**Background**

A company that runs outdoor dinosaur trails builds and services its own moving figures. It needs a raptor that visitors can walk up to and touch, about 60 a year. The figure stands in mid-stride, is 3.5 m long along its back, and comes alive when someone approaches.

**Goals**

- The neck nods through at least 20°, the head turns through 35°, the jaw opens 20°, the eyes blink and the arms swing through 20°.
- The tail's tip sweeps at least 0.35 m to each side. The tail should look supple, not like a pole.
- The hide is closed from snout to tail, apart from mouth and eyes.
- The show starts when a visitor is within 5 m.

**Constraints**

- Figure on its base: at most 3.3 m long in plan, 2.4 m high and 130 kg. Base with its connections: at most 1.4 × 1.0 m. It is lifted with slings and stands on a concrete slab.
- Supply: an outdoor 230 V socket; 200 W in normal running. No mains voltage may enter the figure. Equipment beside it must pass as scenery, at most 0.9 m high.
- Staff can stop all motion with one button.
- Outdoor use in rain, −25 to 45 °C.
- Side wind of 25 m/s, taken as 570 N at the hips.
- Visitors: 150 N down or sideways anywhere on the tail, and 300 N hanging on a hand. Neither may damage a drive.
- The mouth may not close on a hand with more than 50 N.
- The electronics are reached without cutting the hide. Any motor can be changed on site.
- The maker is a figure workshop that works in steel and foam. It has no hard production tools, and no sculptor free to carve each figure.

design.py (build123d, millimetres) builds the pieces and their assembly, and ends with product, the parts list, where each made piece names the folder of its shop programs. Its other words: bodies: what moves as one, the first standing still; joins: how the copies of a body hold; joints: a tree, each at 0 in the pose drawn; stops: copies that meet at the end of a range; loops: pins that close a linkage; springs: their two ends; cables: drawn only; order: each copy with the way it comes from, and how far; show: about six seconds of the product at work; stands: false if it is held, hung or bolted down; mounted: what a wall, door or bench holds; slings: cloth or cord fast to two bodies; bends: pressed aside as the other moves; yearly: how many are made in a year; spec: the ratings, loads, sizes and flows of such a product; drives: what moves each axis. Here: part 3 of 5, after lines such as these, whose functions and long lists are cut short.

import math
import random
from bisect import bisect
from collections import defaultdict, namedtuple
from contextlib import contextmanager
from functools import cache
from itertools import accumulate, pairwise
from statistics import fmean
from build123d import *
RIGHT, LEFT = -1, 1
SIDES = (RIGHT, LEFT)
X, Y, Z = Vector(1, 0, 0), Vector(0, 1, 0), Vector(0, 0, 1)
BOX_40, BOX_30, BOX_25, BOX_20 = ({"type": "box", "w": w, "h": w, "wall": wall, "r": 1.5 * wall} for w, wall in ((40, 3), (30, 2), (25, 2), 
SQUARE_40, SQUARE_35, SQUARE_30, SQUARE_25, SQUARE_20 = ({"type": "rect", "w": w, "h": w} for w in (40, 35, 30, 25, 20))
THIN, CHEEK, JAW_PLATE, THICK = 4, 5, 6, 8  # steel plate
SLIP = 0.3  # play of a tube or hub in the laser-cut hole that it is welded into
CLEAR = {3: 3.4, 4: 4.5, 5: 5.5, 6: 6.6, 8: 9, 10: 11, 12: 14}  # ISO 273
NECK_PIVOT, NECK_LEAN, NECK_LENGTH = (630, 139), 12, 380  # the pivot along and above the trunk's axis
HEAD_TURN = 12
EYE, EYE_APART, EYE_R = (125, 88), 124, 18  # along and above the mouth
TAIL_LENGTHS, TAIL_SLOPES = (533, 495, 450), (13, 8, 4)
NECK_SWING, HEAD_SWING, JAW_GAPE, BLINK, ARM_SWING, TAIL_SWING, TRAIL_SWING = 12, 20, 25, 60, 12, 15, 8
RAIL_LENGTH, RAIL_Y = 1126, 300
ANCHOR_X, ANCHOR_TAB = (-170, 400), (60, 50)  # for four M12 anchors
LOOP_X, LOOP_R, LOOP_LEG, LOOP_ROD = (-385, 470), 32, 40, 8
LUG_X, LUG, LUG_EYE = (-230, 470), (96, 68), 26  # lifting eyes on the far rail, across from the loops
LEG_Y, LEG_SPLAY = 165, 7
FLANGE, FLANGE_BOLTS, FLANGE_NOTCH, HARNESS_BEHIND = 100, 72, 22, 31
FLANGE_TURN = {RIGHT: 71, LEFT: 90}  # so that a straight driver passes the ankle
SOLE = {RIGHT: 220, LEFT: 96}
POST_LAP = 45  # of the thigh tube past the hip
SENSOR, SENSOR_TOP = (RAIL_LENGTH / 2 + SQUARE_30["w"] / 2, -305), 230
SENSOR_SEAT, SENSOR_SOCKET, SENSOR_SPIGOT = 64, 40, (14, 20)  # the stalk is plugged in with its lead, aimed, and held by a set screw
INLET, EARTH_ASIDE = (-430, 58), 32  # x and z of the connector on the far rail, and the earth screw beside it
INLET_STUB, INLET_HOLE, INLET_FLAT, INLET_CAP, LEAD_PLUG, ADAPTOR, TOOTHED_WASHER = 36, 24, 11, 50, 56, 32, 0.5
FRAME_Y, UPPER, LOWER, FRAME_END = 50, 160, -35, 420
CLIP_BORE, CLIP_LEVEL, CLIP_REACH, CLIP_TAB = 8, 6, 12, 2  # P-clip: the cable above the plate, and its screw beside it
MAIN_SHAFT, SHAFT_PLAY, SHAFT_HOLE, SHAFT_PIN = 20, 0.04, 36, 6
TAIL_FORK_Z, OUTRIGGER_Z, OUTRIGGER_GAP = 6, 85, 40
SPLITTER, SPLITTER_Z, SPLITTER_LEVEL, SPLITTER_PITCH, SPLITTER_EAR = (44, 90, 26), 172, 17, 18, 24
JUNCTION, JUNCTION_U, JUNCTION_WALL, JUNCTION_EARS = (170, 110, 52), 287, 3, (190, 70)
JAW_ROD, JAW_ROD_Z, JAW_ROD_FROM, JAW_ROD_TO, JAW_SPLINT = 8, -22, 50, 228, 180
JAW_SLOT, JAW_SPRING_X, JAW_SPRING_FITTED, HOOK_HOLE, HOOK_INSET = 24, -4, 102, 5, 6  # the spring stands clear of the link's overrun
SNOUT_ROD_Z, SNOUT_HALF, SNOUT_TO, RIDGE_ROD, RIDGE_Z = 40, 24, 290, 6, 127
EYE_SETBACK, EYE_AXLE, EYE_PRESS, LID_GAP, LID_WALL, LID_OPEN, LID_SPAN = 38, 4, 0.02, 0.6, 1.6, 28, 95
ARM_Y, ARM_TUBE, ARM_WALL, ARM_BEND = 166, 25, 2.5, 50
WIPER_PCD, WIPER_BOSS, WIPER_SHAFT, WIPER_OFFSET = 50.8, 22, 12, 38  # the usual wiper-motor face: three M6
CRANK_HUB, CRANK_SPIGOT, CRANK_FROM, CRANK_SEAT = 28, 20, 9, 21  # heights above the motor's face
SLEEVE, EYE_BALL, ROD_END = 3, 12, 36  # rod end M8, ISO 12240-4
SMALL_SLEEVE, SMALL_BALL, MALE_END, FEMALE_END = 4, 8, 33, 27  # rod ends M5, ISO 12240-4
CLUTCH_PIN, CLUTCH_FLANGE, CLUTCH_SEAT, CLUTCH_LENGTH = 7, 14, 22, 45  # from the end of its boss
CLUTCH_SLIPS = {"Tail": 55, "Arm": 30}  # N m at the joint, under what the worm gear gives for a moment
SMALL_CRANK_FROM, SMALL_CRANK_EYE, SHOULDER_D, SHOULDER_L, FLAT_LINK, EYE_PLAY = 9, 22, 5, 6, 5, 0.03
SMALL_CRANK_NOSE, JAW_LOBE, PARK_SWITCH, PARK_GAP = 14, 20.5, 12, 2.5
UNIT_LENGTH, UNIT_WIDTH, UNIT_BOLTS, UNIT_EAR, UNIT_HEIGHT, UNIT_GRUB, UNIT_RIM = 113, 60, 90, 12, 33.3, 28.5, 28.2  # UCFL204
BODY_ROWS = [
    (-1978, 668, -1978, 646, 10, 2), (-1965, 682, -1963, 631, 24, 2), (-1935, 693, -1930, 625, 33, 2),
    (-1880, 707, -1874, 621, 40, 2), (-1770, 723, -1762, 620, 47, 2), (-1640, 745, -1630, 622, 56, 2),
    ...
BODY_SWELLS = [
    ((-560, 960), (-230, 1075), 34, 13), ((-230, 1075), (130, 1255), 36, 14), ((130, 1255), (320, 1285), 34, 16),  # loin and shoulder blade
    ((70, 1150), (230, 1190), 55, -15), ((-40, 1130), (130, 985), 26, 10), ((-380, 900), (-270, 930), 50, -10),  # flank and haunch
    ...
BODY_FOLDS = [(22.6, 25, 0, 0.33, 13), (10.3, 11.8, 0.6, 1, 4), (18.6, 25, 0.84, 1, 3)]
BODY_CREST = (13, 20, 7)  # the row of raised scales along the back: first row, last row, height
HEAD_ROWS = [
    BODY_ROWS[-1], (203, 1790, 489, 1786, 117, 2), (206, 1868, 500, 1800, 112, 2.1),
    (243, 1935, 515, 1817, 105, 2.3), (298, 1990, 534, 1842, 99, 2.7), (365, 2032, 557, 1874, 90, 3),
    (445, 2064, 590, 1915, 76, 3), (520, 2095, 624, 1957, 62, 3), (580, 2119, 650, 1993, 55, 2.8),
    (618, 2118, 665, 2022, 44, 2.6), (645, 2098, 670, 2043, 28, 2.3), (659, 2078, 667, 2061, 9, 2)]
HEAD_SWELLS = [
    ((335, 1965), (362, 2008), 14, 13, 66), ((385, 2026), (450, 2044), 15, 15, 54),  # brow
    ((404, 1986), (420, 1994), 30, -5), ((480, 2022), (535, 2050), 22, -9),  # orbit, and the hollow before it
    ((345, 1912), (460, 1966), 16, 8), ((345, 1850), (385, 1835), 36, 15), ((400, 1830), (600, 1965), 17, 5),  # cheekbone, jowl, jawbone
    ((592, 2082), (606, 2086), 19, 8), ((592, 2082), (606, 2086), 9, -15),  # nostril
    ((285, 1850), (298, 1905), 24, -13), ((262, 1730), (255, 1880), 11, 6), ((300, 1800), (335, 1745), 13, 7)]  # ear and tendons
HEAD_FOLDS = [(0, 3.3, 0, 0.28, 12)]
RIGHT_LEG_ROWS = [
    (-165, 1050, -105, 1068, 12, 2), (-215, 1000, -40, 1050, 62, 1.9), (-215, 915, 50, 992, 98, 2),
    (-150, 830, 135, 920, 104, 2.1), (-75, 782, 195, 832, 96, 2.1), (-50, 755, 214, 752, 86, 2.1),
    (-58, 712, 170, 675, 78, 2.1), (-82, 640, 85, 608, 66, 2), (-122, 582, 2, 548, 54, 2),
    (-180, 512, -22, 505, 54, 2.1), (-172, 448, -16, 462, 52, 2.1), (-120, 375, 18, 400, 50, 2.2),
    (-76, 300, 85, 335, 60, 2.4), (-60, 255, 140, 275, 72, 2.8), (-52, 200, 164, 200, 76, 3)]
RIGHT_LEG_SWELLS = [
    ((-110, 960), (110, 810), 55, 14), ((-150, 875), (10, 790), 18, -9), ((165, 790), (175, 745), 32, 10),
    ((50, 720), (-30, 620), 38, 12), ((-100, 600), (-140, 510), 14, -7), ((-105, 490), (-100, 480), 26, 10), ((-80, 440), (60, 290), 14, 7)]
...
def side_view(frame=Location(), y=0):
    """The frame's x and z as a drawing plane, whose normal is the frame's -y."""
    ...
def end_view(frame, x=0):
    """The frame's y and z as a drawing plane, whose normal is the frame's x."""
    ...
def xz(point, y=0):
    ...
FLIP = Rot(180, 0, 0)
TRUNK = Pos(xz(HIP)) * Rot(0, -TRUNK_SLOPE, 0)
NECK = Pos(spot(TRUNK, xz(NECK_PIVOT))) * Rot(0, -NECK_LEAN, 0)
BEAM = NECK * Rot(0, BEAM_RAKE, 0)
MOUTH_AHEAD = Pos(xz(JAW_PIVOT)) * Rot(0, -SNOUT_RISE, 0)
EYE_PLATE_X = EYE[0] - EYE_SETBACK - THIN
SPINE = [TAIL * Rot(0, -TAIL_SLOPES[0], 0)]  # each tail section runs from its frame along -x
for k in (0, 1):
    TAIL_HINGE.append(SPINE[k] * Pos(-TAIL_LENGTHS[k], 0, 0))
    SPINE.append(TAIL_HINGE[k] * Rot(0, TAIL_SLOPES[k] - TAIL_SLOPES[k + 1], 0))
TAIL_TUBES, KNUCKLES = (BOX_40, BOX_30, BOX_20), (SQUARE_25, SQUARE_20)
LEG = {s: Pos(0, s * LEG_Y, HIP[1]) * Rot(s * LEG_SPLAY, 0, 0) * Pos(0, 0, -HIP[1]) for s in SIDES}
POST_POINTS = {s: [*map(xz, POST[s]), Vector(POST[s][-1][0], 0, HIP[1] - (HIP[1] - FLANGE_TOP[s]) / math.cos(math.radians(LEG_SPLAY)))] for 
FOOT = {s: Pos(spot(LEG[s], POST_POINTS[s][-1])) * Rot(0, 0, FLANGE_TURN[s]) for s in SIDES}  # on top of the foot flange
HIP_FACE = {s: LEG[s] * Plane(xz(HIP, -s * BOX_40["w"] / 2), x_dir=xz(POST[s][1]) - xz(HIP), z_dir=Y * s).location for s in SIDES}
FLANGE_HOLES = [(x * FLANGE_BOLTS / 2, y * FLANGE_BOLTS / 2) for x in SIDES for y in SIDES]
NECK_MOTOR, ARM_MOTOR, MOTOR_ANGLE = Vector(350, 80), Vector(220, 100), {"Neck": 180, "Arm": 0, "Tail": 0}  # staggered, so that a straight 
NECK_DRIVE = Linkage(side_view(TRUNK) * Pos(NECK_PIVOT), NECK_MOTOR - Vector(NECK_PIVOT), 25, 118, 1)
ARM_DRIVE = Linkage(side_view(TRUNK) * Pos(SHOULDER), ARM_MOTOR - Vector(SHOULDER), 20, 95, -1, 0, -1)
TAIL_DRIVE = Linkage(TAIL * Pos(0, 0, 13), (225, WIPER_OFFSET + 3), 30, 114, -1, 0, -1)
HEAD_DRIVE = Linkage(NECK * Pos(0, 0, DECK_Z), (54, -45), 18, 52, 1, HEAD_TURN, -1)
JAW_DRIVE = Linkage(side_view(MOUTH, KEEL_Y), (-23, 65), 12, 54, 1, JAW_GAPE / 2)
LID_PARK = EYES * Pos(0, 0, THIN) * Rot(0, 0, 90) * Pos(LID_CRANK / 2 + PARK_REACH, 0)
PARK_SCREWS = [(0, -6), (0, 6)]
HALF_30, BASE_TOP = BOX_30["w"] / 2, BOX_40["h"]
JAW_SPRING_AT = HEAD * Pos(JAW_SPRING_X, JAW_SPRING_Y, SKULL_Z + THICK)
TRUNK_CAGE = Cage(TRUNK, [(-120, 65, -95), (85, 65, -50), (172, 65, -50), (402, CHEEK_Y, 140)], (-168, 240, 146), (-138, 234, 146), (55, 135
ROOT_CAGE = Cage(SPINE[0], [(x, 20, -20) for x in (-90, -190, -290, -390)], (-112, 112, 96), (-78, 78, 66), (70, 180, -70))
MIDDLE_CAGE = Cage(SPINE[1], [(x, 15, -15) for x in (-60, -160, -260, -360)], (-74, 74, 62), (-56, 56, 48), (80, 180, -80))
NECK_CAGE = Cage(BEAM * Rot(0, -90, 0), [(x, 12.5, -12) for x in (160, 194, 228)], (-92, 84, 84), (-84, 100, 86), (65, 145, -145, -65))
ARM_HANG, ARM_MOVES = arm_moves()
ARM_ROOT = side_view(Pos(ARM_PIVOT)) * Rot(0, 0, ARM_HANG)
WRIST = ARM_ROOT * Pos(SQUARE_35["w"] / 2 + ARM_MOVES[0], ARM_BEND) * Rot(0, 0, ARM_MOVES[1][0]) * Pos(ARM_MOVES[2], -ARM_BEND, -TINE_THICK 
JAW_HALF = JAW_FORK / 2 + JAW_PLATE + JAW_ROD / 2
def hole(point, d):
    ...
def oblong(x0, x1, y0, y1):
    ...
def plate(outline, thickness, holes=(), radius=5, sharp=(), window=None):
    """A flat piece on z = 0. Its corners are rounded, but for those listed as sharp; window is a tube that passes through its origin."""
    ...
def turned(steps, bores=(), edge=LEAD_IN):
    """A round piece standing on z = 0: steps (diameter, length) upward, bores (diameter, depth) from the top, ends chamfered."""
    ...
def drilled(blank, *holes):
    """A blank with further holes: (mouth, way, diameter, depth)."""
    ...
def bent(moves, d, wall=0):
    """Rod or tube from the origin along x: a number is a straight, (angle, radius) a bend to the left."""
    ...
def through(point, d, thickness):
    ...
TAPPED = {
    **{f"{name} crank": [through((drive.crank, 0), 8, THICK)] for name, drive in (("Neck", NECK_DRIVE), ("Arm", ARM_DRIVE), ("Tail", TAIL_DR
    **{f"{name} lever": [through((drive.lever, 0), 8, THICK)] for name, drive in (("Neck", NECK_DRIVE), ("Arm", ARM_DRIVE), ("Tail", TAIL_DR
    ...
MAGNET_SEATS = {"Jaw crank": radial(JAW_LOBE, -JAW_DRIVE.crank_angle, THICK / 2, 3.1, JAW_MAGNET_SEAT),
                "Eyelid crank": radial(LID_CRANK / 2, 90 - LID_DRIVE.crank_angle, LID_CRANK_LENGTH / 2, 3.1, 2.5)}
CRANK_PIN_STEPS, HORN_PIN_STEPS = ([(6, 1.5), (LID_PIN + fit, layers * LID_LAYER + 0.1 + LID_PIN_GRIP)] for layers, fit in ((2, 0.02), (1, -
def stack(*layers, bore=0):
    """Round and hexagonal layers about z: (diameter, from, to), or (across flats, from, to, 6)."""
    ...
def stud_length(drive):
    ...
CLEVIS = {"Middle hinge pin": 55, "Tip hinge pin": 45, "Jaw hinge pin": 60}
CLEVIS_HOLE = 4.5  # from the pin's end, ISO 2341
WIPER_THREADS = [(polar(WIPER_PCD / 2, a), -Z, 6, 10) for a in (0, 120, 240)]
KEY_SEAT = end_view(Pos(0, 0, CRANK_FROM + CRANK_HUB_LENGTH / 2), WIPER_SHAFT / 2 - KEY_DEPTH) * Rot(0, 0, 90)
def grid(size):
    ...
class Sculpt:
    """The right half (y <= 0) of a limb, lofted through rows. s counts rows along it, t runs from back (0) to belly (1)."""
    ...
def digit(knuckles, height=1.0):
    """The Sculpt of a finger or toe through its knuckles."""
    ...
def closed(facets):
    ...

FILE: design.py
def crag(rings, grain, rough):
    """A rock through rings of corners, broken into chips of about the grain; its foot and its top stay flat."""
    dice = random.Random(grain)
    counts = [max(1, round(math.dist(a, b) / grain)) for a, b in pairwise([*rings[0][1], rings[0][1][0]])]
    rims = [[Vector(*a, z) + (Vector(b) - Vector(a)) * (k / n) for (a, b), n in zip(pairwise([*ring, ring[0]]), counts) for k in range(n)] for z, ring in rings]
    layers = [rims[0]]
    for low, high in pairwise(rims):
        n = max(1, round((high[0] - low[0]).length / grain))
        layers += [[a + (b - a) * (k / n) + Vector(*(dice.uniform(-rough, rough) for _ in "xyz")) for a, b in zip(low, high)] for k in range(1, n + 1)]
    layers[-1] = rims[-1]
    facets = [layers[0][::-1], layers[-1]]
    for low, high in pairwise(layers):
        for (a, b), (c, d) in zip(pairwise([*low, low[0]]), pairwise([*high, high[0]])):
            facets += dice.choice(([[a, b, d], [a, d, c]], [[a, b, c], [b, d, c]]))
    return closed(facets)


def knoll(x, y, r, height, foot=70):
    ring = lambda share: [(x + 1.3 * p.X, y + p.Y) for k in range(7) for p in [polar(r * share, x + k * 360 / 7)]]
    return crag([(foot, ring(1.1)), (foot + 10 + 0.7 * height, ring(0.7)), (foot + 10 + height, ring(0.3))], 60, 2)


def cleft(start, end, width, depth):
    """A crack in a face that looks toward -y, which runs out at both ends."""
    a, b = Vector(start), Vector(end)
    aside = (b - a).cross(Y).normalized() * width
    low, high = [[p + aside - Y * depth, p + Y * depth, p - aside - Y * depth] for share in (0.25, 0.75) for p in [a + (b - a) * share]]
    return closed([*([a - Y * 4, low[k], low[k - 1]] for k in range(3)), *([low[k - 1], low[k], high[k], high[k - 1]] for k in range(3)), *([b - Y * 4, high[k - 1], high[k]] for k in range(3))])


def room(*ovals):
    """A hollow through ovals (frame, x, low, high, half width) that stand across their frames' x. Its flat staves are glued to the hoops."""
    turn = 360 / STAVES
    corners = [polar(1 / math.cos(math.radians(turn / 2)), (k + 0.5) * turn) for k in range(STAVES)]
    rims = [[spot(frame, x, p.X * half, p.Y * half + (high - half if p.Y > 0 else low + half)) for p in corners] for frame, x, low, high, half in ovals]
    return closed([rims[0][::-1], rims[-1], *(trio for a, b in pairwise(rims) for k in range(STAVES) for trio in ([a[k - 1], a[k], b[k]], [a[k - 1], b[k], b[k - 1]]))])


def caged(cage):
    return [(cage.frame, x, *cage.oval(x)) for x in cage.ends]


def prism(at, outline, start, end, radius=0):
    with BuildPart() as block:
        with BuildSketch(Plane(at).offset(start)) as face:
            Polygon(*outline, align=None)
            if radius:
                fillet(face.vertices(), radius)
        extrude(amount=end - start, dir=way_of(at, Z))
    return block.part


def peg(at, d, length):
    return at * Solid.make_cylinder(d / 2, length)


def past_gap(frame, swing):
    """All that lies toward +x of a hinge about the frame's z, with this side's half of the wedge that its swing closes."""
    edge = polar(320, 90 + swing / 2 + GAP_SPARE) - X * FOAM_GAP
    return prism(frame, [(-FOAM_GAP, FOAM_GAP), (-FOAM_GAP, -FOAM_GAP), (edge.X, -edge.Y), (320, -edge.Y), (320, edge.Y), (edge.X, edge.Y)], -320, 320)


def all_but(region):
    return Pos(-3000, -3000, -3000) * Solid.make_box(6000, 6000, 6000) - region


def carved(*lumps, less=()):
    with BuildPart() as part:
        add(lumps, clean=False)
        if less:
            add(less, mode=Mode.SUBTRACT)
    return part.part


def other_side(half):
    return half.mirror(Plane.XZ)


# A piece of foam is a hide, less the cuts that the mould's cavity forms and the hollows that its core forms.
Flesh = namedtuple("Flesh", "hide cuts hollows")
BODY = Sculpt(BODY_ROWS, BODY_SWELLS, BODY_FOLDS, crest=BODY_CREST)
LEGS = {RIGHT: Sculpt(RIGHT_LEG_ROWS, RIGHT_LEG_SWELLS, ANKLE_FOLDS, LEG_DRAFT), LEFT: Sculpt(LEFT_LEG_ROWS, LEFT_LEG_SWELLS, ANKLE_FOLDS, LEG_DRAFT)}


@cache
def moulded(flesh, *which):
    hide, cuts, hollows = flesh(*which)
    return carved(hide, less=cuts + hollows)


# ---------------------------------------------------------------- tail, trunk and neck
TAIL_NAMES, ABOUT = ("Tail root", "Tail middle", "Tail tip"), Rot(0, 0, 180)
SLEEVE_SCALE = {"Tail tip": TAIL_SCALE, "Tail middle": TAIL_SCALE, "Tail root": TRUNK_SCALE, "Neck": NECK_SCALE, "Head": NECK_SCALE}
SLEEVE_AT = {**dict(zip(TAIL_NAMES, SPINE)), "Neck": Pos(NECK.position) * Rot(0, 90, 0), "Head": NECK * Rot(0, -90, 0)}  # x points to the wider end
NECK_GAP = Plane(NECK.position + Z * NECK_GAP_Z, x_dir=Z, z_dir=Y).location


def sleeve_facets(name, sink):
    return BODY.facets(SLEEVE_SCALE[name], *SLEEVE_ROWS[name], sink)


def land(name):
    """The foam under a sleeve."""
    return closed(sleeve_facets(name, SLEEVE_WALL))


@cache
def sleeve_solid(name, sink):
    """All that lies within a sleeve's outer or inner face. The head's is twisted as the head stands."""
    own, (low, high) = SLEEVE_AT[name].inverse(), TWIST

    @cache
    def placed(point):
        p = spot(own, point)
        return p.rotate(Axis.X, (name == "Head") * HEAD_TURN * max(0, min(1, (p.X - low) / (high - low))))

    first, last, _, *scales = sleeve_facets(name, sink)
    across = lambda corners: [(x, -y, z) for x, y, z in reversed(corners)]
    return closed([[*map(placed, corners)] for corners in (*(rim + across(rim)[1:-1] for rim in (first, last)), *scales, *map(across, scales))])


def sleeve(name):
    return carved(sleeve_solid(name, 0), less=[sleeve_solid(name, SLEEVE_WALL)])


@cache
def tail_flesh(k):
    frame, names = SPINE[k], TAIL_NAMES[k:k + 2]
    hide = closed(BODY.facets(TAIL_SCALE, SLEEVE_ROWS[names[1]][1] if k < 2 else 0, SLEEVE_ROWS[names[0]][0])) + [*map(land, names)]
    if k == 0:
        hollows = [room((frame, 10, -136, 136, 120), (frame, -40, -126, 126, 110), *caged(ROOT_CAGE), (frame, -TAIL_LENGTHS[0] - 2, -74, 74, 64))]
    elif k == 1:
        hollows = [room((frame, 2, -76, 76, 64), *caged(MIDDLE_CAGE), (frame, -TAIL_LENGTHS[1] - 2, -52, 52, 46))]
    else:
        half = TAIL_TUBES[2]["w"] / 2
        hollows = [room((frame, 2, -50, 50, 46), (frame, -24, -50, 50, 46), (frame, -74, -48, 40, 38)), prism(end_view(frame), oblong(-half, half, -half, half), -TAIL_LENGTHS[2] - 2, 0)]
    drain = prism(frame * Pos(TAIL_DRAINS[k], 0), oblong(-4, 4, -4, 4), -150, -30)
    gaps = [past_gap(frame, TRAIL_SWING if k else TAIL_SWING), *(past_gap(after * ABOUT, TRAIL_SWING) for after in SPINE[k + 1:k + 2])]
    return Flesh(hide, gaps, [*hollows, drain])


def post_outline(side, behind, ahead, count=None):
    """A band along a leg's post in side view."""
    points = [Vector(p.X, p.Z) for p in POST_POINTS[side][:count]]
    ways = [(b - a).normalized() for a, b in pairwise(points)]
    points = [points[0] - ways[0] * (POST_LAP + 2), *points[1:-1], points[-1] + ways[-1] * 20]
    aside = [(a + b).rotate(Axis.Z, 90) / (1 + a.dot(b)) for a, b in pairwise([ways[0], *ways, ways[-1]])]
    return [tuple(p + n * d)[:2] for d, run in ((-behind, zip(points, aside)), (ahead, zip(points[::-1], aside[::-1]))) for p, n in run]


@cache
def trunk_hide():
    return closed(BODY.facets(TRUNK_SCALE, SLEEVE_ROWS["Tail root"][1], SLEEVE_ROWS["Neck"][0]))


def trunk_room():
    return room((SPINE[0], -10, -134, 134, 118), (SPINE[0], 70, -152, 152, 130), (TRUNK, -210, -120, 236, 134), *caged(TRUNK_CAGE),
                (TRUNK, 455, -132, 206, 134), (TRUNK, 530, -112, 176, 122), (TRUNK, 610, -66, 172, 96))


def hatch_block(play=0, at=TRUNK * Pos(JUNCTION_U, 0), start=-260, end=HATCH_TOP):
    return prism(at, oblong(-HATCH[0] / 2 - play, HATCH[0] / 2 + play, -HATCH[1] / 2 - play, HATCH[1] / 2 + play), start, end, 30 + play)


def belly(depth):
    """The smooth belly, so far under the skin."""
    return closed(BODY.unscaled(*HATCH_ROWS, 18, -depth))


@cache
def zip_seat():
    """The scales are left off where the zip's tapes lie."""
    return hatch_block(ZIP + ZIP_TAPE) - hatch_block(-ZIP_TAPE) - belly(ZIP_SUNK)


def shoulder_sweep():
    """What the upper arm sweeps, in its own plane."""
    return [*(tuple(polar(SHOULDER_ROUND, a))[:2] for a in range(90, 271, 15)), (260, -128), (260, 112)]


@cache
def trunk_flesh(side):
    """With the lands of the tail's and the neck's sleeves, and the flat on which the arm swings. The left half is drawn in the mirror."""
    seat = prism(ARM_ROOT, shoulder_sweep(), SHOULDER_SEAT, 260)
    hip = [other_side(opening) if side == LEFT else opening for opening in hip_openings(side)]
    hollows = [trunk_room(), peg(Pos(NECK.position - Z * 130) * Rot(0, 0, 90), NECK_HOLE, 300), peg(ARM_ROOT * Pos(0, 0, 60), WEB_FREE, 140),
               *(peg(Pos(x, 0, 670) * Rot(0, 0, 90), 10, 110) for x in DRAIN_X), hatch_block(ZIP)]
    gaps = [past_gap(SPINE[0] * ABOUT, TAIL_SWING), past_gap(NECK_GAP, NECK_SWING) & peg(Pos(NECK.position), 290, 320)]
    return Flesh(trunk_hide() + [land("Tail root"), land("Neck")], [*gaps, seat, zip_seat(), *hip], hollows)


def hip_openings(side):
    """The window for the hip flanges, and the groove in which the thigh tube lies."""
    edge = FLANGE / 2 + 5
    window = [(p.X, p.Z) for corner in oblong(-edge, edge, -edge, edge) for p in [spot(HIP_FACE[side], corner)]]
    reach = sorted((side * (BOX_40["w"] / 2 + 1), -side * 100))
    return [prism(side_view(), window, *sorted((-side * 100, -side * 260)), 14), prism(side_view(LEG[side]), post_outline(side, 40 if side == LEFT else 24, 24, 2), *reach)]


@cache
def neck_flesh():
    """Its top is a plain core, round which the head's sleeve twists."""
    top, (low, high) = SLEEVE_AT["Head"], TWIST
    hide = closed(BODY.facets(NECK_SCALE, SLEEVE_ROWS["Neck"][1], SLEEVE_ROWS["Head"][0])) + [land("Neck"), land("Head")]
    core = room((top, low - 1, -128, 88, 104), (top, high - FOAM_GAP, -126, 100, 106))
    hollow = room((NECK_CAGE.frame, 40, -100, 96, 96), *caged(NECK_CAGE), (top, 275, -110, 76, 91), (top, high + 10, -106, 84, 92))
    return Flesh(hide, [past_gap(NECK_GAP * ABOUT, NECK_SWING), prism(NECK, oblong(-200, 200, -200, 200), low, 420) - core], [hollow])


@cache
def hatch_flesh():
    half = trunk_hide() - [all_but(hatch_block()), zip_seat()]
    return Flesh(TRUNK.inverse() * carved(half, other_side(half)), [], [TRUNK.inverse() * trunk_room()])


def make_tail_root_right_skin():
    return moulded(tail_flesh, 0)


def make_tail_root_left_skin():
    return other_side(make_tail_root_right_skin())


def make_tail_middle_right_skin():
    return moulded(tail_flesh, 1)


def make_tail_middle_left_skin():
    return other_side(make_tail_middle_right_skin())


def make_tail_tip_right_skin():
    return moulded(tail_flesh, 2)


def make_tail_tip_left_skin():
    return other_side(make_tail_tip_right_skin())


def make_neck_right_skin():
    return moulded(neck_flesh)


def make_neck_left_skin():
    return other_side(make_neck_right_skin())


def make_trunk_right_skin():
    return moulded(trunk_flesh, RIGHT)


def make_trunk_left_skin():
    return other_side(moulded(trunk_flesh, LEFT))


def make_belly_hatch():
    return moulded(hatch_flesh)


def make_hatch_zip():
    """Its tapes lie on the belly on both sides of the slit, and its slider stands at the front."""
    half = TRUNK.inverse() * (zip_seat() & belly(ZIP_SUNK - ZIP_THICK))
    front = JUNCTION_U + (HATCH[0] + ZIP) / 2
    level = min(point.Z for point, _ in half.find_intersection_points(Axis((front, -1, 0), Z)))
    with BuildPart() as zipper:
        add([half, other_side(half)])
        with Locations(Pos(front, 0, level - 1) * Rot(0, 0, 90)):
            Box(ZIP_SLIDER[0], ZIP - 1, ZIP_SLIDER[1])
    return zipper.part


def make_tail_tip_sleeve():
    return sleeve("Tail tip")


def make_tail_middle_sleeve():
    return sleeve("Tail middle")


def make_tail_root_sleeve():
    return sleeve("Tail root")


def make_neck_sleeve():
    return sleeve("Neck")


def make_head_sleeve():
    return sleeve("Head")


def make_shoulder_web():
    return turned([(WEB, WEB_THICK)], [(MAIN_SHAFT, WEB_THICK)], edge=0)


# ---------------------------------------------------------------- head
@cache
def head_hide():
    return closed(Sculpt(HEAD_ROWS, HEAD_SWELLS, HEAD_FOLDS).facets(HEAD_SCALE))


def jaw_region(grow):
    with BuildPart() as region:
        with BuildSketch(Plane(side_view(MOUTH_AHEAD))):
            back = polar(grow / 2, JAW_BACK - 90)
            Polygon(back + polar(JOWL / 2, JAW_BACK), back + polar(300, JAW_BACK), (420, -260), *((x, z + grow) for x, z in reversed(LIP_LINE)), align=None)
            Circle(JOWL + grow / 2)
        extrude(amount=160, both=True)
    return region.part


def jaw_sector(start, end):
    return prism(side_view(MOUTH_AHEAD), [(0, 0), *(tuple(polar(260, a))[:2] for a in (start, end))], -1, 160)

def throat(play=0):
    with BuildPart() as dome:
        with BuildSketch(Plane.YZ):
            Polygon(*((r * (1 + play / THROAT[-1][0]), y * (1 + play / THROAT[0][1])) for r, y in [*THROAT, (0, -2)]), align=None)
        revolve(axis=Axis.Z)
    return side_view(MOUTH_AHEAD) * dome.part


def gum_outline(play=0):
    half = [(x + play * (1 if k else -1), y + play) for k, (x, y) in enumerate(GUM_LINE)]
    return [(x, -y) for x, y in half] + half[::-1]


def mouth_hollows():
    return [prism(MOUTH_AHEAD, gum_outline(0.5), -GUM_DEPTH, GUM_DEPTH), prism(side_view(MOUTH_AHEAD), SKULL_ROOM, -SKULL_ROOM_HALF, SKULL_ROOM_HALF, 6)]


@cache
def head_flesh():
    top, side = SLEEVE_AT["Head"], side_view(MOUTH_AHEAD)
    gullet = room((top, TWIST[1] - 10, -98, 92, 88), (top, NECK_LENGTH + 35, -96, 92, 84), (top, NECK_LENGTH + 70, -70, 84, 60))
    floor, nose, half = SNOUT_ROD_Z - JAW_ROD / 2, SNOUT_TO + SNOUT_HALF + 8, SNOUT_HALF + JAW_ROD / 2
    snout = prism(side, [(80, floor), (nose, floor), (nose, floor + 16), (80, RIDGE_Z - 22)], -half, half)
    ridge = prism(side, [(80, floor + 4), (nose - 1, floor + 4), (nose - 1, floor + 18), (80, RIDGE_Z + 7)], -5, 5)
    works = prism(end_view(MOUTH_AHEAD), [(5 if y == 0 else -y, z) for y, z in EYE_ROOM], EYE_PLATE_X - 2, EYE[0])
    orbit = peg(side * Pos(*EYE, -1), 2 * (EYE_R + LID_GAP + LID_WALL + 1), 120)
    gums, skull = mouth_hollows()
    dam = prism(side, THROAT_DAM, -10, 120)
    drain = peg(MOUTH_AHEAD * Pos(xz(THROAT_DRAIN)) * Rot(0, 90 + THROAT_DRAIN[2], 0) * Rot(0, 0, 90), 8, 80)
    cuts = [jaw_region(LIP_GAP / 2), jaw_sector(JAW_BACK - JAW_GAPE - 0.5, JAW_BACK + 3) - throat(), prism(NECK, oblong(-200, 200, -200, 200), 150, TWIST[1])]
    return Flesh(head_hide() + land("Head"), cuts, [gullet - dam, skull - dam, gums, drain, snout, ridge, works, orbit])


@cache
def jaw_flesh():
    half = JAW_HALF + JAW_ROD / 2
    bow = prism(MOUTH_AHEAD, oblong(0, JAW_ROD_TO + half + 1, -half - 1, half + 1), JAW_ROD_Z - JAW_ROD / 2, 20, half)
    swept = jaw_sector(JAW_BACK - 3, JAW_BACK + JAW_GAPE) + [prism(MOUTH_AHEAD, oblong(x0, x1, -wide, 1), -40, 20) for x0, x1, wide in JAW_RELIEFS]
    return Flesh(head_hide(), [all_but(jaw_region(-LIP_GAP / 2))], [*mouth_hollows(), bow, swept & throat(FOAM_GAP)])


def make_head_right_skin():
    return moulded(head_flesh)


def make_head_left_skin():
    return other_side(make_head_right_skin())


def make_jaw_right_skin():
    return moulded(jaw_flesh)


def make_jaw_left_skin():
    return other_side(make_jaw_right_skin())


def gum_edge(inset):
    return [(x - inset * (y < 30), y - inset * (1 if y > 30 else 0.43)) for x, y in GUM_LINE]


def teeth(shift):
    """A row of blunt teeth on one strip, at even steps; the lower row is shifted half a step, so that the rows interlock."""
    line, inner = Wire.make_polygon(gum_edge(TOOTH_INSET), close=False), gum_edge(2 * TOOTH_INSET)
    tooth = talon(TOOTH, TOOTH_THICK, TOOTH_LENGTH, 14, tip=TOOTH_TIP)
    with BuildPart() as row:
        add(plate(gum_outline() + inner + [(x, -y) for x, y in reversed(inner)], TOOTH_STRIP, radius=2))
        with Locations(*(Plane((p.X, s * p.Y, TOOTH_STRIP), x_dir=Z, z_dir=X) for k in range(TEETH) for p in [line @ ((k + 0.9 - shift) / TEETH)] for s in SIDES)):
            add(tooth)
    return row.part


def make_upper_teeth():
    return teeth(0)


def make_lower_teeth():
    return teeth(0.5)


def make_gum():
    return plate(gum_outline(), GUM)


def make_tongue():
    with BuildPart() as tongue:
        for x, half, height in TONGUE_ROWS:
            with BuildSketch(Plane.YZ.offset(x)):
                with BuildLine():
                    Line((half, 0), (-half, 0))
                    ThreePointArc((-half, 0), (0, min(height, 0.8 * half)), (half, 0))
                make_face()
        loft()
    return tongue.part


def talon(deep, wide, length, bend, rise=0, tip=0.16):
    """A claw or tooth from the origin along x, curving toward -z."""
    radius = length / math.radians(bend)
    with BuildPart() as horn:
        for share, size in ((0, 1), (0.3, 0.92), (0.6, 0.66), (0.85, 0.28 + tip / 2), (1, tip)):
            turn = rise - bend * share
            middle = polar(radius, turn + 90) - polar(radius, rise + 90)
            with BuildSketch(Plane(xz(tuple(middle)), x_dir=Y, z_dir=xz(tuple(polar(1, turn if share else 0))))):
                Ellipse(wide / 2 * size, deep / 2 * size)
        loft()
    return horn.part


def tang_outline(play=0):
    """The tapered end of a tine, along x from the claw's root."""
    half = [(-TINE, TINE / 2 + play), (0, TINE / 2 + play), (CLAW_TANG + 2 * play, TANG_END / 2 + play)]
    return [(x, -y) for x, y in half] + half[::-1]


def claw(horn, plane):
    """With the socket in which its tang is bonded."""
    return carved(horn, less=[prism(plane, tang_outline(SLIP / 2), -TINE_THICK / 2 - CLAW_GLUE, TINE_THICK / 2 + CLAW_GLUE)])


def make_hand_claw():
    return claw(talon(25, 19, 96, 36), side_view())


def make_toe_claw():
    return claw(talon(30, 24, 72, 85, 34), Pos(0, 0, TOE_PLATE_Z + TINE_THICK / 2 - TOE_CLAW_Z))


def make_sickle_claw():
    return claw(talon(44, 24, 135, 95, 16), side_view())


# ---------------------------------------------------------------- arms and legs
def claw_seat(knuckles):
    (x0, z0, _), (x1, z1, _) = knuckles[-2:]
    return Pos(x1, 0, z1) * Rot(0, -bearing_of(Vector(x1 - x0, z1 - z0)), 0)


def tines(runs, clawed, root, play=0):
    """A flat fan on z = 0: a tine through each run of points, of which the first few end in tangs. It is cut off behind the root's origin."""
    with BuildSketch() as fan:
        for k, run in enumerate(runs):
            points = [Vector(p[:2]) for p in run]
            way = (points[-1] - points[-2]).normalized()
            if k < clawed:
                with Locations(Pos(points[-1]) * Rot(0, 0, bearing_of(way))):
                    Polygon(*tang_outline(play), align=None)
                points[-1] -= way * (TINE - 2)
            for a, b in pairwise(points):
                SlotCenterPoint((a + b) / 2, b, TINE + 2 * play)
        with Locations(root):
            Rectangle(ARM_TUBE, ARM_TUBE + 2 * play, align=(Align.MIN, Align.CENTER))
            Rectangle(TINE, 2 * ARM_TUBE, align=(Align.MAX, Align.CENTER), mode=Mode.SUBTRACT)
    return fan.sketch


def slab(sketch, low, high):
    with BuildPart() as flat:
        extrude(Pos(0, 0, low) * sketch, high - low, Z)
    return flat.part


def hand_bones(play=0):
    """From the end of the arm tube to the three claws."""
    fingers = [[tuple(spot(WRIST.inverse(), xz(knuckle))) for knuckle in finger] for finger in FINGERS]
    return slab(tines([[(TINE, 0), *finger] for finger in fingers], 3, Location(), play), 0, TINE_THICK)


def toe_bones(side, play=0):
    """From the front of the leg's post to the walking claws, and to the foot of the sickle's tang."""
    root = Pos(BOX_40["w"] / 2, side * 2)
    *walking, raised = ([(TOE_FORK, root.position.Y), *toe[1:]] for toe in TOES[side])
    x, y, _ = raised[-2]
    return tines([*walking, [*raised[:-2], (x - TINE / 2, y), (x + TINE / 2, y)]], 2, root, play)


def make_hand_plate():
    return hand_bones()


def make_right_toe_plate():
    return slab(toe_bones(RIGHT), 0, TINE_THICK)


def make_left_toe_plate():
    return slab(toe_bones(LEFT), 0, TINE_THICK)


def make_sickle_tang():
    foot = TOE_PLATE_Z + TINE_THICK - SICKLE_Z
    return plate([(foot, -TINE / 2), *tang_outline()[1:-1], (foot, TINE / 2)], TINE_THICK, radius=1, sharp=(0, 1, 4, 5))


@cache
def arm_hide():
    return closed(Sculpt(ARM_ROWS, ARM_SWELLS).facets(LIMB_SCALE)) + [closed(digit(finger).facets(DIGIT_SCALE)) for finger in FINGERS]


@cache
def arm_flesh(inner):
    """The half at -y: the outer half of the right arm, or the inner half of the left one, which is flattened to pass the chest."""
    half = SQUARE_35["w"] / 2
    bone = ARM_ROOT * Pos(half - 1, 0) * bent([ARM_MOVES[0] + 1, ARM_MOVES[1], ARM_MOVES[2] + 1], ARM_TUBE + 0.1)
    hollows = [bone, prism(ARM_ROOT, oblong(-half, half, -half - 0.5, half + 0.5), -20, 20), WRIST * hand_bones(0.5)]
    chest = ARM_ROOT * Pos(0, 0, ARM_Y - SHOULDER_SEAT - 3) * Solid.make_cone(150, 215, 50)
    return Flesh(arm_hide(), [chest] if inner else [], hollows)


@cache
def leg_hide(side, half):
    """The half of a leg that lies toward that side of its own plane."""
    if half == LEFT:
        return other_side(leg_hide(side, RIGHT))
    return closed(LEGS[side].facets(LIMB_SCALE))


@cache
def flank(side):
    """The saddle by which a thigh is glued on the trunk's scales."""
    saddle = closed(BODY.unscaled(*FLANK_ROWS, 22))
    return LEG[side].inverse() * (saddle if side == RIGHT else other_side(saddle))


def feather(side, depth):
    """Where the saddle would leave less than a wall over a floor at that depth."""
    face = section(flank(side), Plane.XZ.offset(side * (depth + LEAST_WALL))).faces().sort_by(SortBy.AREA)[-1]
    return Pos(0, -side, 0) * Solid.extrude(face, Y * (side * (depth + 2 * LEAST_WALL)))


@cache
def leg_flesh(side, part):
    half = BOX_40["w"] / 2
    layer = lambda low, high, frame=Location(): prism(frame, oblong(-800, 400, -500, 500), low, high)
    ground = layer(0, SOLE[side], LEG[side].inverse())
    hollows = [prism(side_view(), post_outline(side, half + 0.5, half + 0.5), -half, half)]
    if side == LEFT:
        hollows.append(prism(side_view(), post_outline(side, half + 22, 0), -10, 10))  # the way of the harness
    spread = [(10, -20), *((x, y + math.copysign(TINE, y)) for x, y, _ in sorted((toe[1] for toe in TOES[side][1:]), key=lambda knuckle: knuckle[1])), (10, 20)]
    spread.insert(2, (spread[1][0] + 80, 0))
    level = LEG[side].inverse() * sole(side) * Pos(0, 0, TOE_PLATE_Z)
    edge = Pos(Y * (INSTEP_HALF * (side if part == "outer" else -side)))
    slits = [prism(at, spread, -0.5, TINE_THICK + 0.5) for at in (level, level * edge * Rot(side * LEG_SPLAY, 0, 0) * edge.inverse())]  # for the toe plate, and its draft
    if part == "outer":
        return Flesh(leg_hide(side, side), [], [*hollows, *slits, ground, flank(side)])
    if part == "shank":
        return Flesh(leg_hide(side, -side), [ground, layer(KNEE_SEAM, 1200)], [*hollows, *slits])
    over_post = prism(side_view(), post_outline(side, half + (23 if side == LEFT else 1), half + 1), -2 * half, 2 * half)
    return Flesh(leg_hide(side, -side), [layer(0, KNEE_SEAM), flank(side), feather(side, 0), feather(side, half) & over_post], hollows)


def sole(side):
    return Pos(FOOT[side].position.X, FOOT[side].position.Y, SOLE[side])


def toe_seats(side):
    """Where the claws of the two walking toes and the sickle claw stand."""
    *walking, raised = TOES[side]
    tips = [Pos(x1, y1, TOE_CLAW_Z) * Rot(0, 0, bearing_of(Vector(x1 - x0, y1 - y0))) for *_, (x0, y0, _), (x1, y1, _) in walking]
    return [*tips, Pos(*raised[-2][:2], SICKLE_Z) * Rot(0, -90, 0)]


@cache
def toes_flesh(side):
    toes = [Rot(-90, 0, 0) * closed(digit(toe, TOE_HEIGHT).facets(DIGIT_SCALE + 6)) for toe in TOES[side]]
    knuckle = Pos(TOES[side][-1][-2][:2]) * Solid.make_cone(32, 23, SICKLE_Z)
    heel = prism(Location(), oblong(-100, TOE_ROOT[side], -150, 150), -1, 100)
    instep = closed(LEGS[side].unscaled(*INSTEP_ROWS, 10))
    grooves = [slab(toe_bones(side, 0.5), -1, TOE_PLATE_Z + TINE_THICK), prism(Pos(TOES[side][-1][-2][:2]), oblong(-6.5, 6.5, -3.5, 3.5), 0, SICKLE_Z + 1)]
    return Flesh(knuckle + toes, [], [heel, *grooves, sole(side).inverse() * LEG[side] * (instep + other_side(instep))])


def make_right_arm_outer_skin():
    return moulded(arm_flesh, False)


def make_left_arm_outer_skin():
    return other_side(make_right_arm_outer_skin())


def make_left_arm_inner_skin():
    return moulded(arm_flesh, True)


def make_right_arm_inner_skin():
    return other_side(make_left_arm_inner_skin())


def make_right_leg_outer_skin():
    return moulded(leg_flesh, RIGHT, "outer")


def make_right_thigh_inner_skin():
    return moulded(leg_flesh, RIGHT, "thigh")


def make_right_shank_inner_skin():
    return moulded(leg_flesh, RIGHT, "shank")


def make_right_toes():
    return moulded(toes_flesh, RIGHT)


def make_left_leg_outer_skin():
    return moulded(leg_flesh, LEFT, "outer")


def make_left_thigh_inner_skin():
    return moulded(leg_flesh, LEFT, "thigh")


def make_left_shank_inner_skin():
    return moulded(leg_flesh, LEFT, "shank")


def make_left_toes():
    return moulded(toes_flesh, LEFT)


# ---------------------------------------------------------------- base cover, rocks and the supply stand
RATING_AT = side_view(Pos(RATING_X, -364, 42))
SENSOR_RISE = Vector(SENSOR) + Vector(-8, 62)  # where the sensor's lead comes up to cross the tubes
SENSOR_WAY = Vector(INLET[0], RAIL_Y - 60) - SENSOR_RISE
SENSOR_RUN = Pos(SENSOR_RISE) * Rot(0, 0, bearing_of(SENSOR_WAY))
ANCHORS = [(x, s * (RAIL_Y - BOX_40["w"] / 2 - ANCHOR_TAB[1] + 22)) for x in ANCHOR_X for s in SIDES]


@cache
def cover_flesh():
    floor, edge, top = Location(), FLANGE / 2 + 2, 260
    pad = prism(RATING_AT, oblong(-RATING_PLATE[0] / 2 - 3, RATING_PLATE[0] / 2 + 3, -RATING_AT.position.Z, RATING_PLATE[1] / 2 + 3), -20, 0)
    outside = crag(COVER, 55, 2.5) + [crag(BOULDER, 42, 3), crag(HEEL_MOUND, 50, 2), *(knoll(*k) for k in KNOLLS), pad]
    hollows = [prism(floor, oblong(-RAIL_LENGTH / 2 - 2, RAIL_LENGTH / 2 + 2, -RAIL_Y - 22, RAIL_Y + 22), -1, BASE_TOP),
               prism(floor, oblong(115, 270, -310, -180), 0, SOLE[RIGHT] - 45, 25),
               prism(floor, oblong(INLET[0] - 160, INLET[0] + 70, RAIL_Y - 110, RAIL_Y + 30), -1, 77),
               prism(floor, oblong(INLET[0] - 26, INLET[0] + 46, RAIL_Y, RAIL_Y + 80), -1, 79),
               prism(SENSOR_RUN, oblong(0, SENSOR_WAY.length, -6, 6), 0, BASE_TOP + 18),
               prism(Pos(SENSOR), oblong(-24, 16, -16, 74), -1, SENSOR_SEAT + 1), peg(Pos(SENSOR), 19, top), prism(Pos(SENSOR), oblong(0, 40, -4, 4), -1, SENSOR_SEAT - 5),
               *(prism(Pos(x, RAIL_Y), oblong(-5, 5, 0, 80), -1, LUG[1] - 2) for x in LUG_X),
               *(prism(sole(s) * Rot(0, 0, FLANGE_TURN[s]), oblong(-edge, edge, -edge, edge), -top, 1, 12) for s in SIDES),
               *(prism(Pos(x, -RAIL_Y - 10), oblong(-LOOP_R - 5, LOOP_R + 5, -5, 5), 0, top, 4) for x in LOOP_X),
               *(peg(Pos(p), ANCHOR_PLUG, top) for p in ANCHORS)]
    return Flesh(outside, [cleft(*c) for c in BOULDER_CLEFTS], hollows)


def rock_room(rings):
    """The hollow of a rock: its rings drawn in by the wall."""
    def inside(ring):
        middle = sum(map(Vector, ring), Vector()) / len(ring)
        return [tuple(p - (p - middle).normalized() * 1.4 * ROCK_WALL)[:2] for p in map(Vector, ring)]
    return crag([(z - ROCK_WALL * (z / rings[-1][0]) ** 4 - 1, inside(ring)) for z, ring in rings], 900, 0)


def door_outline(grow, low=0):
    half, high, lean = ROCK_DOOR[0] / 2 + grow, ROCK_DOOR[1] + grow, ROCK_DOOR[2]
    return [(-half, low), (half, low), (half - lean, high), (lean - half, high)]


def stop_outline(grow=0):
    return oblong(-STOP_PLATE[0] / 2 - grow, STOP_PLATE[0] / 2 + grow, -STOP_PLATE[1] / 2 - grow, STOP_PLATE[1] / 2 + grow)


STOP_LEAD_HOLE = (STOP_AT.position, way_of(STOP_AT, -Z), STOP_LEAD, 60)
DOOR_HOLES = [(s * round(ROCK_DOOR[0] / 2 - DOOR_LAP / 2 - ROCK_DOOR[2] * z / ROCK_DOOR[1]), z) for z in DOOR_SCREWS for s in SIDES]
TAPPED["Door frame"] = [through(p, 4, DOOR_FRAME) for p in DOOR_HOLES]
TAPPED["Stop plate"] = [through(p, 4, THIN) for p in grid(STAND_UNITS["Terminal box"][1])]


@cache
def large_rock_flesh():
    """With flat pads for the door's frame and the stop station, and an upright face inside for each anchor."""
    pads = [prism(DOOR_AT, door_outline(DOOR_LAP + 4, 2), -20, 0, 20), prism(STOP_AT, stop_outline(4), -20, 0, 8)]
    door = prism(DOOR_AT, door_outline(0, -30), -120, 20, 20)
    notch = prism(side_view(Pos(ROCK_NOTCH, 0)), oblong(-CONDUIT, CONDUIT, -80, 2 * CONDUIT), 200, 400, 20)
    hollow = rock_room([LARGE_ROCK[k] for k in (0, 1, 4)]) - [prism(at, oblong(-35, 35, -80, -STAND_SHEET), -2, 500) for at in LARGE_ROCK_ANCHORS]
    return Flesh(crag(LARGE_ROCK, 85, 4) + [knoll(*ROCK_FOOT, foot=0), *pads], [cleft(*c) for c in ROCK_CLEFTS], [hollow, door, notch])


@cache
def small_rock_flesh():
    """Its front is hollowed under a brow."""
    mouth, floor = SMALL_ROCK_HOLLOW
    scoop = closed([*(trio for a, b, c, d in (mouth, floor[::-1]) for trio in ([a, b, c], [a, c, d])),
                    *(trio for k in range(4) for trio in ([mouth[k], mouth[k - 1], floor[k]], [mouth[k - 1], floor[k - 1], floor[k]]))])
    hollow = rock_room(SMALL_ROCK) - [prism(Location(), oblong(-300, 300, -300, -108), -2, 300), *(prism(at, oblong(-35, 35, 0, 80), -2, 300) for at in SMALL_ROCK_ANCHORS)]
    return Flesh(crag(SMALL_ROCK, 55, 3), [scoop], [hollow, *(prism(at, oblong(-27, 27, -10, 80), -1, STAND_SHEET + STAND_BEND) for at in SMALL_ROCK_ANCHORS)])


def bank(foot, crest, roof=0, past=0):
    """The ridge over the lead, or the groove under its roof, which runs past its ends and its foot."""
    ends = [-past, *[0] * (len(LEAD_RIDGE) - 2), past]
    rims = [[spot(Pos(x, y) * Rot(0, 0, way), end, *corner) for corner in ((-foot, -past), (foot, -past), (crest, high - roof), (-crest, high - roof))]
            for (x, y, way, high), end in zip(LEAD_RIDGE, ends)]
    return closed([rims[0][::-1], rims[-1], *(trio for a, b in pairwise(rims) for k in range(4) for trio in ([a[k - 1], a[k], b[k]], [a[k - 1], b[k], b[k - 1]]))])


@cache
def lead_ridge_flesh():
    return Flesh(bank(*LEAD_RIDGE_HALF), [], [bank(*LEAD_GROOVE_HALF, LEAD_ROOF, 2)])


def make_base_cover():
    return moulded(cover_flesh)


def make_large_rock():
    return drilled(moulded(large_rock_flesh), STOP_LEAD_HOLE)


def make_small_rock():
    return moulded(small_rock_flesh)


def make_lead_ridge():
    return moulded(lead_ridge_flesh)


def make_door_frame():
    outer, inner = door_outline(DOOR_LAP, 2), door_outline(-DOOR_LAP, 2)
    return drilled(plate([*outer[1:], outer[0], inner[0], *inner[:0:-1]], DOOR_FRAME, radius=12), *TAPPED["Door frame"])


def make_rock_door():
    """The mains lead passes under it."""
    d, pitch, rings = SOUND_HOLES
    steps = range(-rings, rings + 1)
    sound = [hole(Vector(STAND_UNITS["Speaker"][0]) + X * (i * pitch) + polar(j * pitch, 60), d) for i in steps for j in steps if abs(i + j) <= rings]
    return plate(door_outline(DOOR_LAP / 2, DOOR_GAP), DOOR_SHEET, [*sound, *(hole(p, CLEAR[4]) for p in DOOR_HOLES)], 12)


def make_stop_plate():
    return drilled(plate(stop_outline(), THIN, [(0, 0, STOP_LEAD)]), *TAPPED["Stop plate"])


def make_anchor_plug():
    return turned([(ANCHOR_PLUG, 20)], edge=0)


def make_rating_plate():
    return plate(oblong(-RATING_PLATE[0] / 2, RATING_PLATE[0] / 2, -RATING_PLATE[1] / 2, RATING_PLATE[1] / 2), 1, radius=3)


TAPPED["Supply stand"] = [(xz((-x - dx, z + dz)), -Y, 4, STAND_SHEET) for (x, z), screws in STAND_UNITS.values() for dx, dz in grid(screws)]
TAPPED["Supply stand"] += [(xz((s * STAND_EARTH[0], STAND_EARTH[1])), -Y, 4, STAND_SHEET) for s in SIDES]


def angle_plate(width, height, foot, anchors):
    """An upright whose face lies on y = 0, with a foot toward +y that has holes for M10 anchors."""
    with BuildPart() as bracket:
        with BuildSketch(Plane.YZ) as angle:
            Polygon((-STAND_SHEET, 0), (foot, 0), (foot, STAND_SHEET), (0, STAND_SHEET), (0, height), (-STAND_SHEET, height), align=None)
            fillet(angle.vertices().sort_by_distance((0, STAND_SHEET))[0], STAND_BEND)
            fillet(angle.vertices().sort_by_distance((-STAND_SHEET, 0))[0], STAND_BEND + STAND_SHEET)
        extrude(amount=width / 2, both=True)
        fillet(bracket.edges().filter_by(Axis.Y).group_by(Axis.Z)[-1] + bracket.edges().filter_by(Axis.Z).group_by(Axis.Y)[-1], STAND_CORNER)
    return drilled(bracket.part, *(through(p, CLEAR[10], STAND_SHEET) for p in anchors))


def make_rock_anchor():
    return angle_plate(*ROCK_ANCHOR, [(0, ROCK_ANCHOR_HOLE)])


def make_supply_stand():
    return drilled(angle_plate(STAND_WIDTH, STAND_HEIGHT, STAND_FOOT, STAND_ANCHORS), *TAPPED["Supply stand"])


def wall_unit(name, width, height, depth, *front):
    """A bought housing on a flange with four screw holes."""
    screws = STAND_UNITS[name][1]
    flange = plate(oblong(-screws[0] / 2 - 7, screws[0] / 2 + 7, -screws[1] / 2 - 7, screws[1] / 2 + 7), 4, [hole(p, CLEAR[4]) for p in grid(screws)])
    return carved(flange, plate(oblong(-width / 2, width / 2, -height / 2, height / 2), depth), *front)


def make_power_supply():
    return wall_unit("Power supply", 250, 125, 44)


CONDUIT_PORT = Plane((-34, 0, 30), z_dir=-X).location


def make_terminal_box():
    return drilled(wall_unit("Terminal box", 68, 68, 53), (CONDUIT_PORT.position, X, 20, 12))


def make_stop_station():
    return wall_unit("Terminal box", 68, 68, 53, stack((29.5, 53, 64), (20, 64, 76), (40, 76, 88), (34, 88, 92)))


def make_fuse_holder():
    return wall_unit("Fuse holder", 26, 50, 30)


def make_speaker():
    return carved(wall_unit("Speaker", 120, 160, 90), less=[Pos(0, 0, 72) * Solid.make_cone(16, 52, 19)])


# ---------------------------------------------------------------- assembly, in the order of the work
PLACES, BODIES, JOINS, JOINTS, LOOPS, SPRINGS, STOPS, SLINGS, DRIVES = defaultdict(list), defaultdict(list), [], [], [], [], [], [], []
BENCHES = [[]]  # the steps of the figure, and of each group that is being built aside


def fit(piece, body, at, way=Z, travel=60, **joins):
    """One more copy of a piece. It comes from way, in its own frame (a list is a path; a name is the copy that it is drawn along; None goes in with the copy before)."""
    PLACES[piece].append(at)
    copy = f"{piece}-{len(PLACES[piece])}"
    BODIES[body].append(copy)
    JOINS.extend([copy, other, kind] for kind, others in joins.items() for other in ([others] if isinstance(others, str) else others))
    step(copy, at, way, travel)
    return copy


def step(what, frame, way, travel):
    if way is None:
        BENCHES[-1][-1]["put"].append(what)
    elif isinstance(way, str):
        BENCHES[-1].append({"put": [what], "along": way})
    elif isinstance(way, list):
        BENCHES[-1].append({"put": [what], "path": [way_of(frame, move) for move in way]})
    else:
        BENCHES[-1].append({"put": [what], "from": way_of(frame, way).normalized(), "travel": travel})


@contextmanager
def group(name, frame=None, way=Z, travel=200):
    """What is fitted within is built aside, and then brought from way in the frame."""
    BENCHES.append([])
    yield
    steps = BENCHES.pop()
    BENCHES[-1].append({"group": name, "steps": steps})
    if frame is not None:
        step("@" + name, frame, way, travel)


def hinge(name, on, moves, frame, swing=None, **words):
    JOINTS.append({"name": name, "type": "hinge", "on": on, "moves": moves, "at": frame.position, "axis": way_of(frame, Z), **({"range": list(swing)} if swing else {}), **words})


def four_bar(name, on, drive, swing, torque, rpm, level=0):
    """The joints and the rating of a crank-and-rocker drive; the lever has least torque, and most speed, in mid-swing.
    The linkage passes 85% of the motor's torque, and the motor gives twice its rating for a moment, unless a clutch slips first."""
    body, gain = name.lower(), drive.lever / drive.crank
    hinge(body, on, body, drive.frame, swing)
    hinge(f"{body} crank", on, f"{body} crank", drive.at(drive.motor))
    hinge(f"{body} link", f"{body} crank", f"{body} link", drive.at(drive.pin, level))
    LOOPS.append({"between": [f"{body} link", body], "at": drive.at(drive.tip, level).position, "axis": way_of(drive.frame, Z)})
    DRIVES.append({"joint": body, "by": [f"{name} gearmotor-1", f"{name} gearmotor shaft-1"], "rated": round(0.85 * torque * gain, 1),
                   "peak": CLUTCH_SLIPS.get(name, round(1.7 * torque * gain, 1)), "speed": round(6 * rpm / gain), "brake": False})


def reach_in(at, lift, way):
    """A path: lift along the piece's own z, then out of the frame by a way that is given in the figure's axes."""
    return [Z * lift, way_of(at.inverse(), way)]


def fit_cage(name, body, cage, carriers, ways):
    hoops = [fit(f"{name} hoop {letter}", body, cage.hoop_at(k), way, 450, weld=carrier) for k, (letter, carrier, way) in enumerate(zip("ABCD", carriers, ways))]
    for angle in cage.angles:
        fit(f"{name} stringer", body, cage.stringer_at(angle), X, cage.stringer_length + 20, weld=hoops)


def fit_fixed_flange(face, tube):
    """The flange of a pair that has the nuts; face lies on top of the other one."""
    with group(f"flange {len(PLACES['Leg flange']) + 1}", face, Z, 40):
        flange = fit("Leg flange", "frame", face * Pos(0, 0, -2 * THICK))
        for p in FLANGE_HOLES:
            fit("Weld nut", "frame", face * Pos(*p, -2 * THICK) * FLIP, weld=flange)
    JOINS.append([flange, tube, "weld"])


def fit_unit(body, seat, wall, way=Z):
    fit("Bearing unit 20", "frame", seat, way, 150)
    fit("Bearing ring 20", body, seat, None)
    for s in SIDES:
        fit("Bearing bolt", "frame", seat * Pos(s * UNIT_BOLTS / 2, 0, -wall) * FLIP, Z, 40)
        fit("Bearing locknut", "frame", seat * Pos(s * UNIT_BOLTS / 2, 0, UNIT_EAR) * Rot(0, 0, 30), Z, 22)


def fit_shaft(name, body, frame, size, seats, hubs):
    """The shaft goes through its bearings and hubs; spring pins fix the hubs on it, and the bearings' grub screws hold it lengthwise."""
    copy = fit(name, body, frame * Pos(0, 0, -size.length / 2), Z, size.length + 20)
    for z, hub_copy in zip(size.pins, hubs):
        fit(f"Spring pin {size.pin}", body, frame * Pos(0, 0, z) * Rot(0, 90, 0), Z, 40, press=[hub_copy, copy])
    for seat in seats:
        fit("Set screw M6, thread lock", body, seat * Pos(0, size.d / 2 + 8, UNIT_GRUB) * Rot(-90, 0, 0), Z, 12)


def fit_clutch(name, at, way):
    """The lever drives its shaft through friction alone. A push turns the limb on to its stops, and the next stroke centres it again.
    The nut is set to the slipping torque on the bench."""
    drive, body = MAIN_DRIVES[name], name.lower()
    with group(f"{body} clutch", drive.at(angle=drive.lever_angle), way):
        boss = fit("Clutch hub", body, at)
        fit(f"{name} lever", body, drive.at(spot(drive.frame.inverse() * at, Z * (CLUTCH_SEAT + THICK)), angle=drive.lever_angle), -Z)
        fit("Clutch nut", body, at * Pos(0, 0, CLUTCH_SEAT + THICK))
    return boss


def fit_wiper(name, level, up, out, way=-Z, wall=CHEEK, screw="Screw M6, thread lock"):
    """A main gearmotor with its crank; up is the way that its shaft points along the joint's axis."""
    drive, body = MAIN_DRIVES[name], f"{name.lower()} crank"
    facing = Location() if up > 0 else FLIP
    face, crank = drive.at(drive.motor, level, MOTOR_ANGLE[name]) * facing, drive.at(drive.motor, level, drive.crank_angle) * facing
    fit(f"{name} gearmotor", "frame", face, way, 150)
    fit(f"{name} gearmotor shaft", body, crank, None)
    for mouth, *_ in WIPER_THREADS:
        fit(screw, "frame", face * Pos(mouth + Z * wall), Z, 30)
    fit("Crank key", body, crank * KEY_SEAT, Z, 6)
    with group(body, crank, reach_in(crank, 30, out)):
        fit(f"{name} crank", body, crank * Pos(0, 0, CRANK_SEAT), weld=fit("Crank hub", body, crank * Pos(0, 0, CRANK_FROM)))
        fit("Set screw M6, thread lock", body, crank * Pos(-WIPER_SHAFT / 2 - 8, 0, CRANK_FROM + 6) * Rot(0, -90, 0), Z, 12)
    return face


def fit_link(name, level, ups, way):
    """Two rod ends on a threaded rod; a screw clamps each ball on a sleeve."""
    drive, body = MAIN_DRIVES[name], name.lower()
    ends = drive.at(drive.pin, level, drive.link_angle), drive.at(drive.tip, level, drive.link_angle + 180)
    carriers = (f"{body} crank", body)
    for end, carrier, up in zip(ends, carriers, ups):
        fit("Link sleeve", carrier, end * (Location() if up > 0 else FLIP) * Pos(0, 0, -EYE_BALL / 2 - SLEEVE), Z, 10)
    with group(f"{body} link", ends[0], way, 300):
        fit(f"{name} link rod", f"{body} link", end_view(ends[0], (drive.link + stud_length(drive)) / 2))
        for end, carrier in zip(ends, carriers):
            fit("Jam nut", f"{body} link", end_view(end, ROD_END), -Z, 25)
            fit("Rod end", f"{body} link", end, -X, 25)
            fit("Rod end ball", carrier, end, None)
    for end, carrier, up in zip(ends, carriers, ups):
        head = end * (Location() if up > 0 else FLIP) * Pos(0, 0, EYE_BALL / 2)
        fit("Link screw, thread lock", carrier, head, Z, 28)


def fit_worm(name, on, drive, worm, angle, way=-Z, wall=THIN):
    face = drive.at(drive.motor, 0, angle)
    fit(f"{name} gearmotor", on, face, way, 18)
    fit(f"{name} gearmotor shaft", f"{name.lower()} crank", drive.at(drive.motor, 0, drive.crank_angle), None)
    for p in worm.holes:
        fit(f"{name} motor screw, thread lock", on, face * Pos(*p, wall), Z, 12)
    return face


def fit_small_crank(name, drive, worm, level, height, length):
    body, at = f"{name.lower()} crank", drive.at(drive.motor, level, drive.crank_angle)
    with group(body, at, Z, 12):
        crank = fit(f"{name} crank", body, at)
        fit(f"Set screw M{worm.screw}, thread lock", body, at * Pos(worm.shaft / 2 - worm.flat - length, 0, height / 2) * Rot(0, -90, 0), Z, 12)
        if seat := MAGNET_SEATS.get(f"{name} crank"):
            mouth, inward, _, depth = seat
            fit("Park magnet", body, at * Plane(mouth + inward * depth, z_dir=-inward).location, Z, 6, glue=crank)

def fit_jaw_link():
    drive, level = JAW_DRIVE, SMALL_CRANK_FROM + THICK
    fit("Jaw link", "jaw link", drive.at(drive.pin, level + (SHOULDER_L - FLAT_LINK) / 2, drive.link_angle), Z, 12)
    fit("Shoulder screw", "jaw crank", drive.at(drive.pin, level), Z, 18)
    fit("Shoulder screw", "jaw", drive.at(drive.tip, level), Z, 18)
    fit_spring("Jaw spring", JAW_SPRING_AT, JAW_SPRING_FITTED, "head", "jaw", -Y)


def fit_head_link():
    """A male rod end in a female one: their balls take up the skew of the welded deck and lever."""
    drive = HEAD_DRIVE
    ends = {"head crank": drive.at(drive.pin, HEAD_LINK_LEVEL, drive.link_angle), "head": drive.at(drive.tip, HEAD_LINK_LEVEL, drive.link_angle + 180)}
    for carrier, end in ends.items():
        fit("Small link sleeve", carrier, end * Pos(0, 0, -SMALL_BALL / 2 - SMALL_SLEEVE), Z, 10)
    with group("head link", drive.frame, X, 100):
        for name, (carrier, end) in zip(("Male", "Female"), ends.items()):
            if name == "Female":
                fit("Small jam nut", "head link", end_view(end, FEMALE_END), -Z, 20)
            fit(f"{name} rod end", "head link", end, -X, 20)
            fit(f"{name} rod end ball", carrier, end, None)
    for carrier, end in ends.items():
        fit("Head link screw, thread lock", carrier, end * Pos(0, 0, SMALL_BALL / 2), Z, 24)


def fit_bushes(body, frame, length, seat):
    for end in (frame, frame * FLIP):
        fit("Flanged bush", body, end * Pos(0, 0, length / 2), Z, 12, press=seat)


def fit_clevis(name, body, head, washer=None):
    fit(name, body, head, Z, CLEVIS[name] + 5)
    if washer:
        fit("Pin washer", body, head * Pos(0, 0, -washer) * FLIP, Z, 15)
    fit("Split pin", body, end_view(head * Pos(0, 0, CLEVIS_HOLE - CLEVIS[name])), Z, 20)


def fit_spring(name, at, length, start, end, way):
    SPRINGS.append({"copy": fit(name, start, at, way, 40), "from": [start, at.position], "to": [end, spot(at, Z * length)]})


def fit_park_switch(at):
    fit("Park switch", "head", at, [Z * 5, Y * 120] if at is LID_PARK else Z)
    for p in PARK_SCREWS:
        fit("Switch screw", "head", at * Pos(*p, PARK_SWITCH), Z, 18)


def fit_clip(body, at):
    fit("Cable clip", body, at, Z, 20)
    fit("Screw M4", body, at * Pos(CLIP_REACH, 0, CLIP_TAB), Z, 20)


def fit_earth_tag(at):
    """The paint is masked under it."""
    fit("Toothed washer", "frame", at, Z, 20)
    fit("Earth tag", "frame", at * Pos(0, 0, TOOTHED_WASHER), Z, 20)
    fit("Screw M4", "frame", at * Pos(0, 0, TOOTHED_WASHER + 0.8), Z, 20)


MAIN_DRIVES = {"Neck": NECK_DRIVE, "Arm": ARM_DRIVE, "Tail": TAIL_DRIVE}
TAIL_SEAT = OUTRIGGER_Z - HALF_30
HEAD_LINK_LEVEL = SMALL_CRANK_FROM + THICK + SMALL_SLEEVE + SMALL_BALL / 2
BOX_AT = TRUNK * Pos(JUNCTION_U, 0, LOWER - HALF_30 - CHEEK) * FLIP
INLET_AT = Pos(xz(INLET, RAIL_Y + BOX_40["w"] / 2 + INLET_STUB + CHEEK)) * Rot(-90, 0, 0)
CAP_AT, SENSOR_AT = INLET_AT * FLIP * Pos(0, 0, CHEEK + 5), Pos(*SENSOR, SENSOR_SEAT)
SENSOR_PLUG = SENSOR_AT * FLIP * Pos(0, 0, SENSOR_SPIGOT[1])
SPLITTER_AT = end_view(BEAM, BOX_25["w"] / 2 + CHEEK) * Pos(0, SPLITTER_Z)
OVERHEAD = way_of(TRUNK, Z * 300)
MOTOR_AT = {}
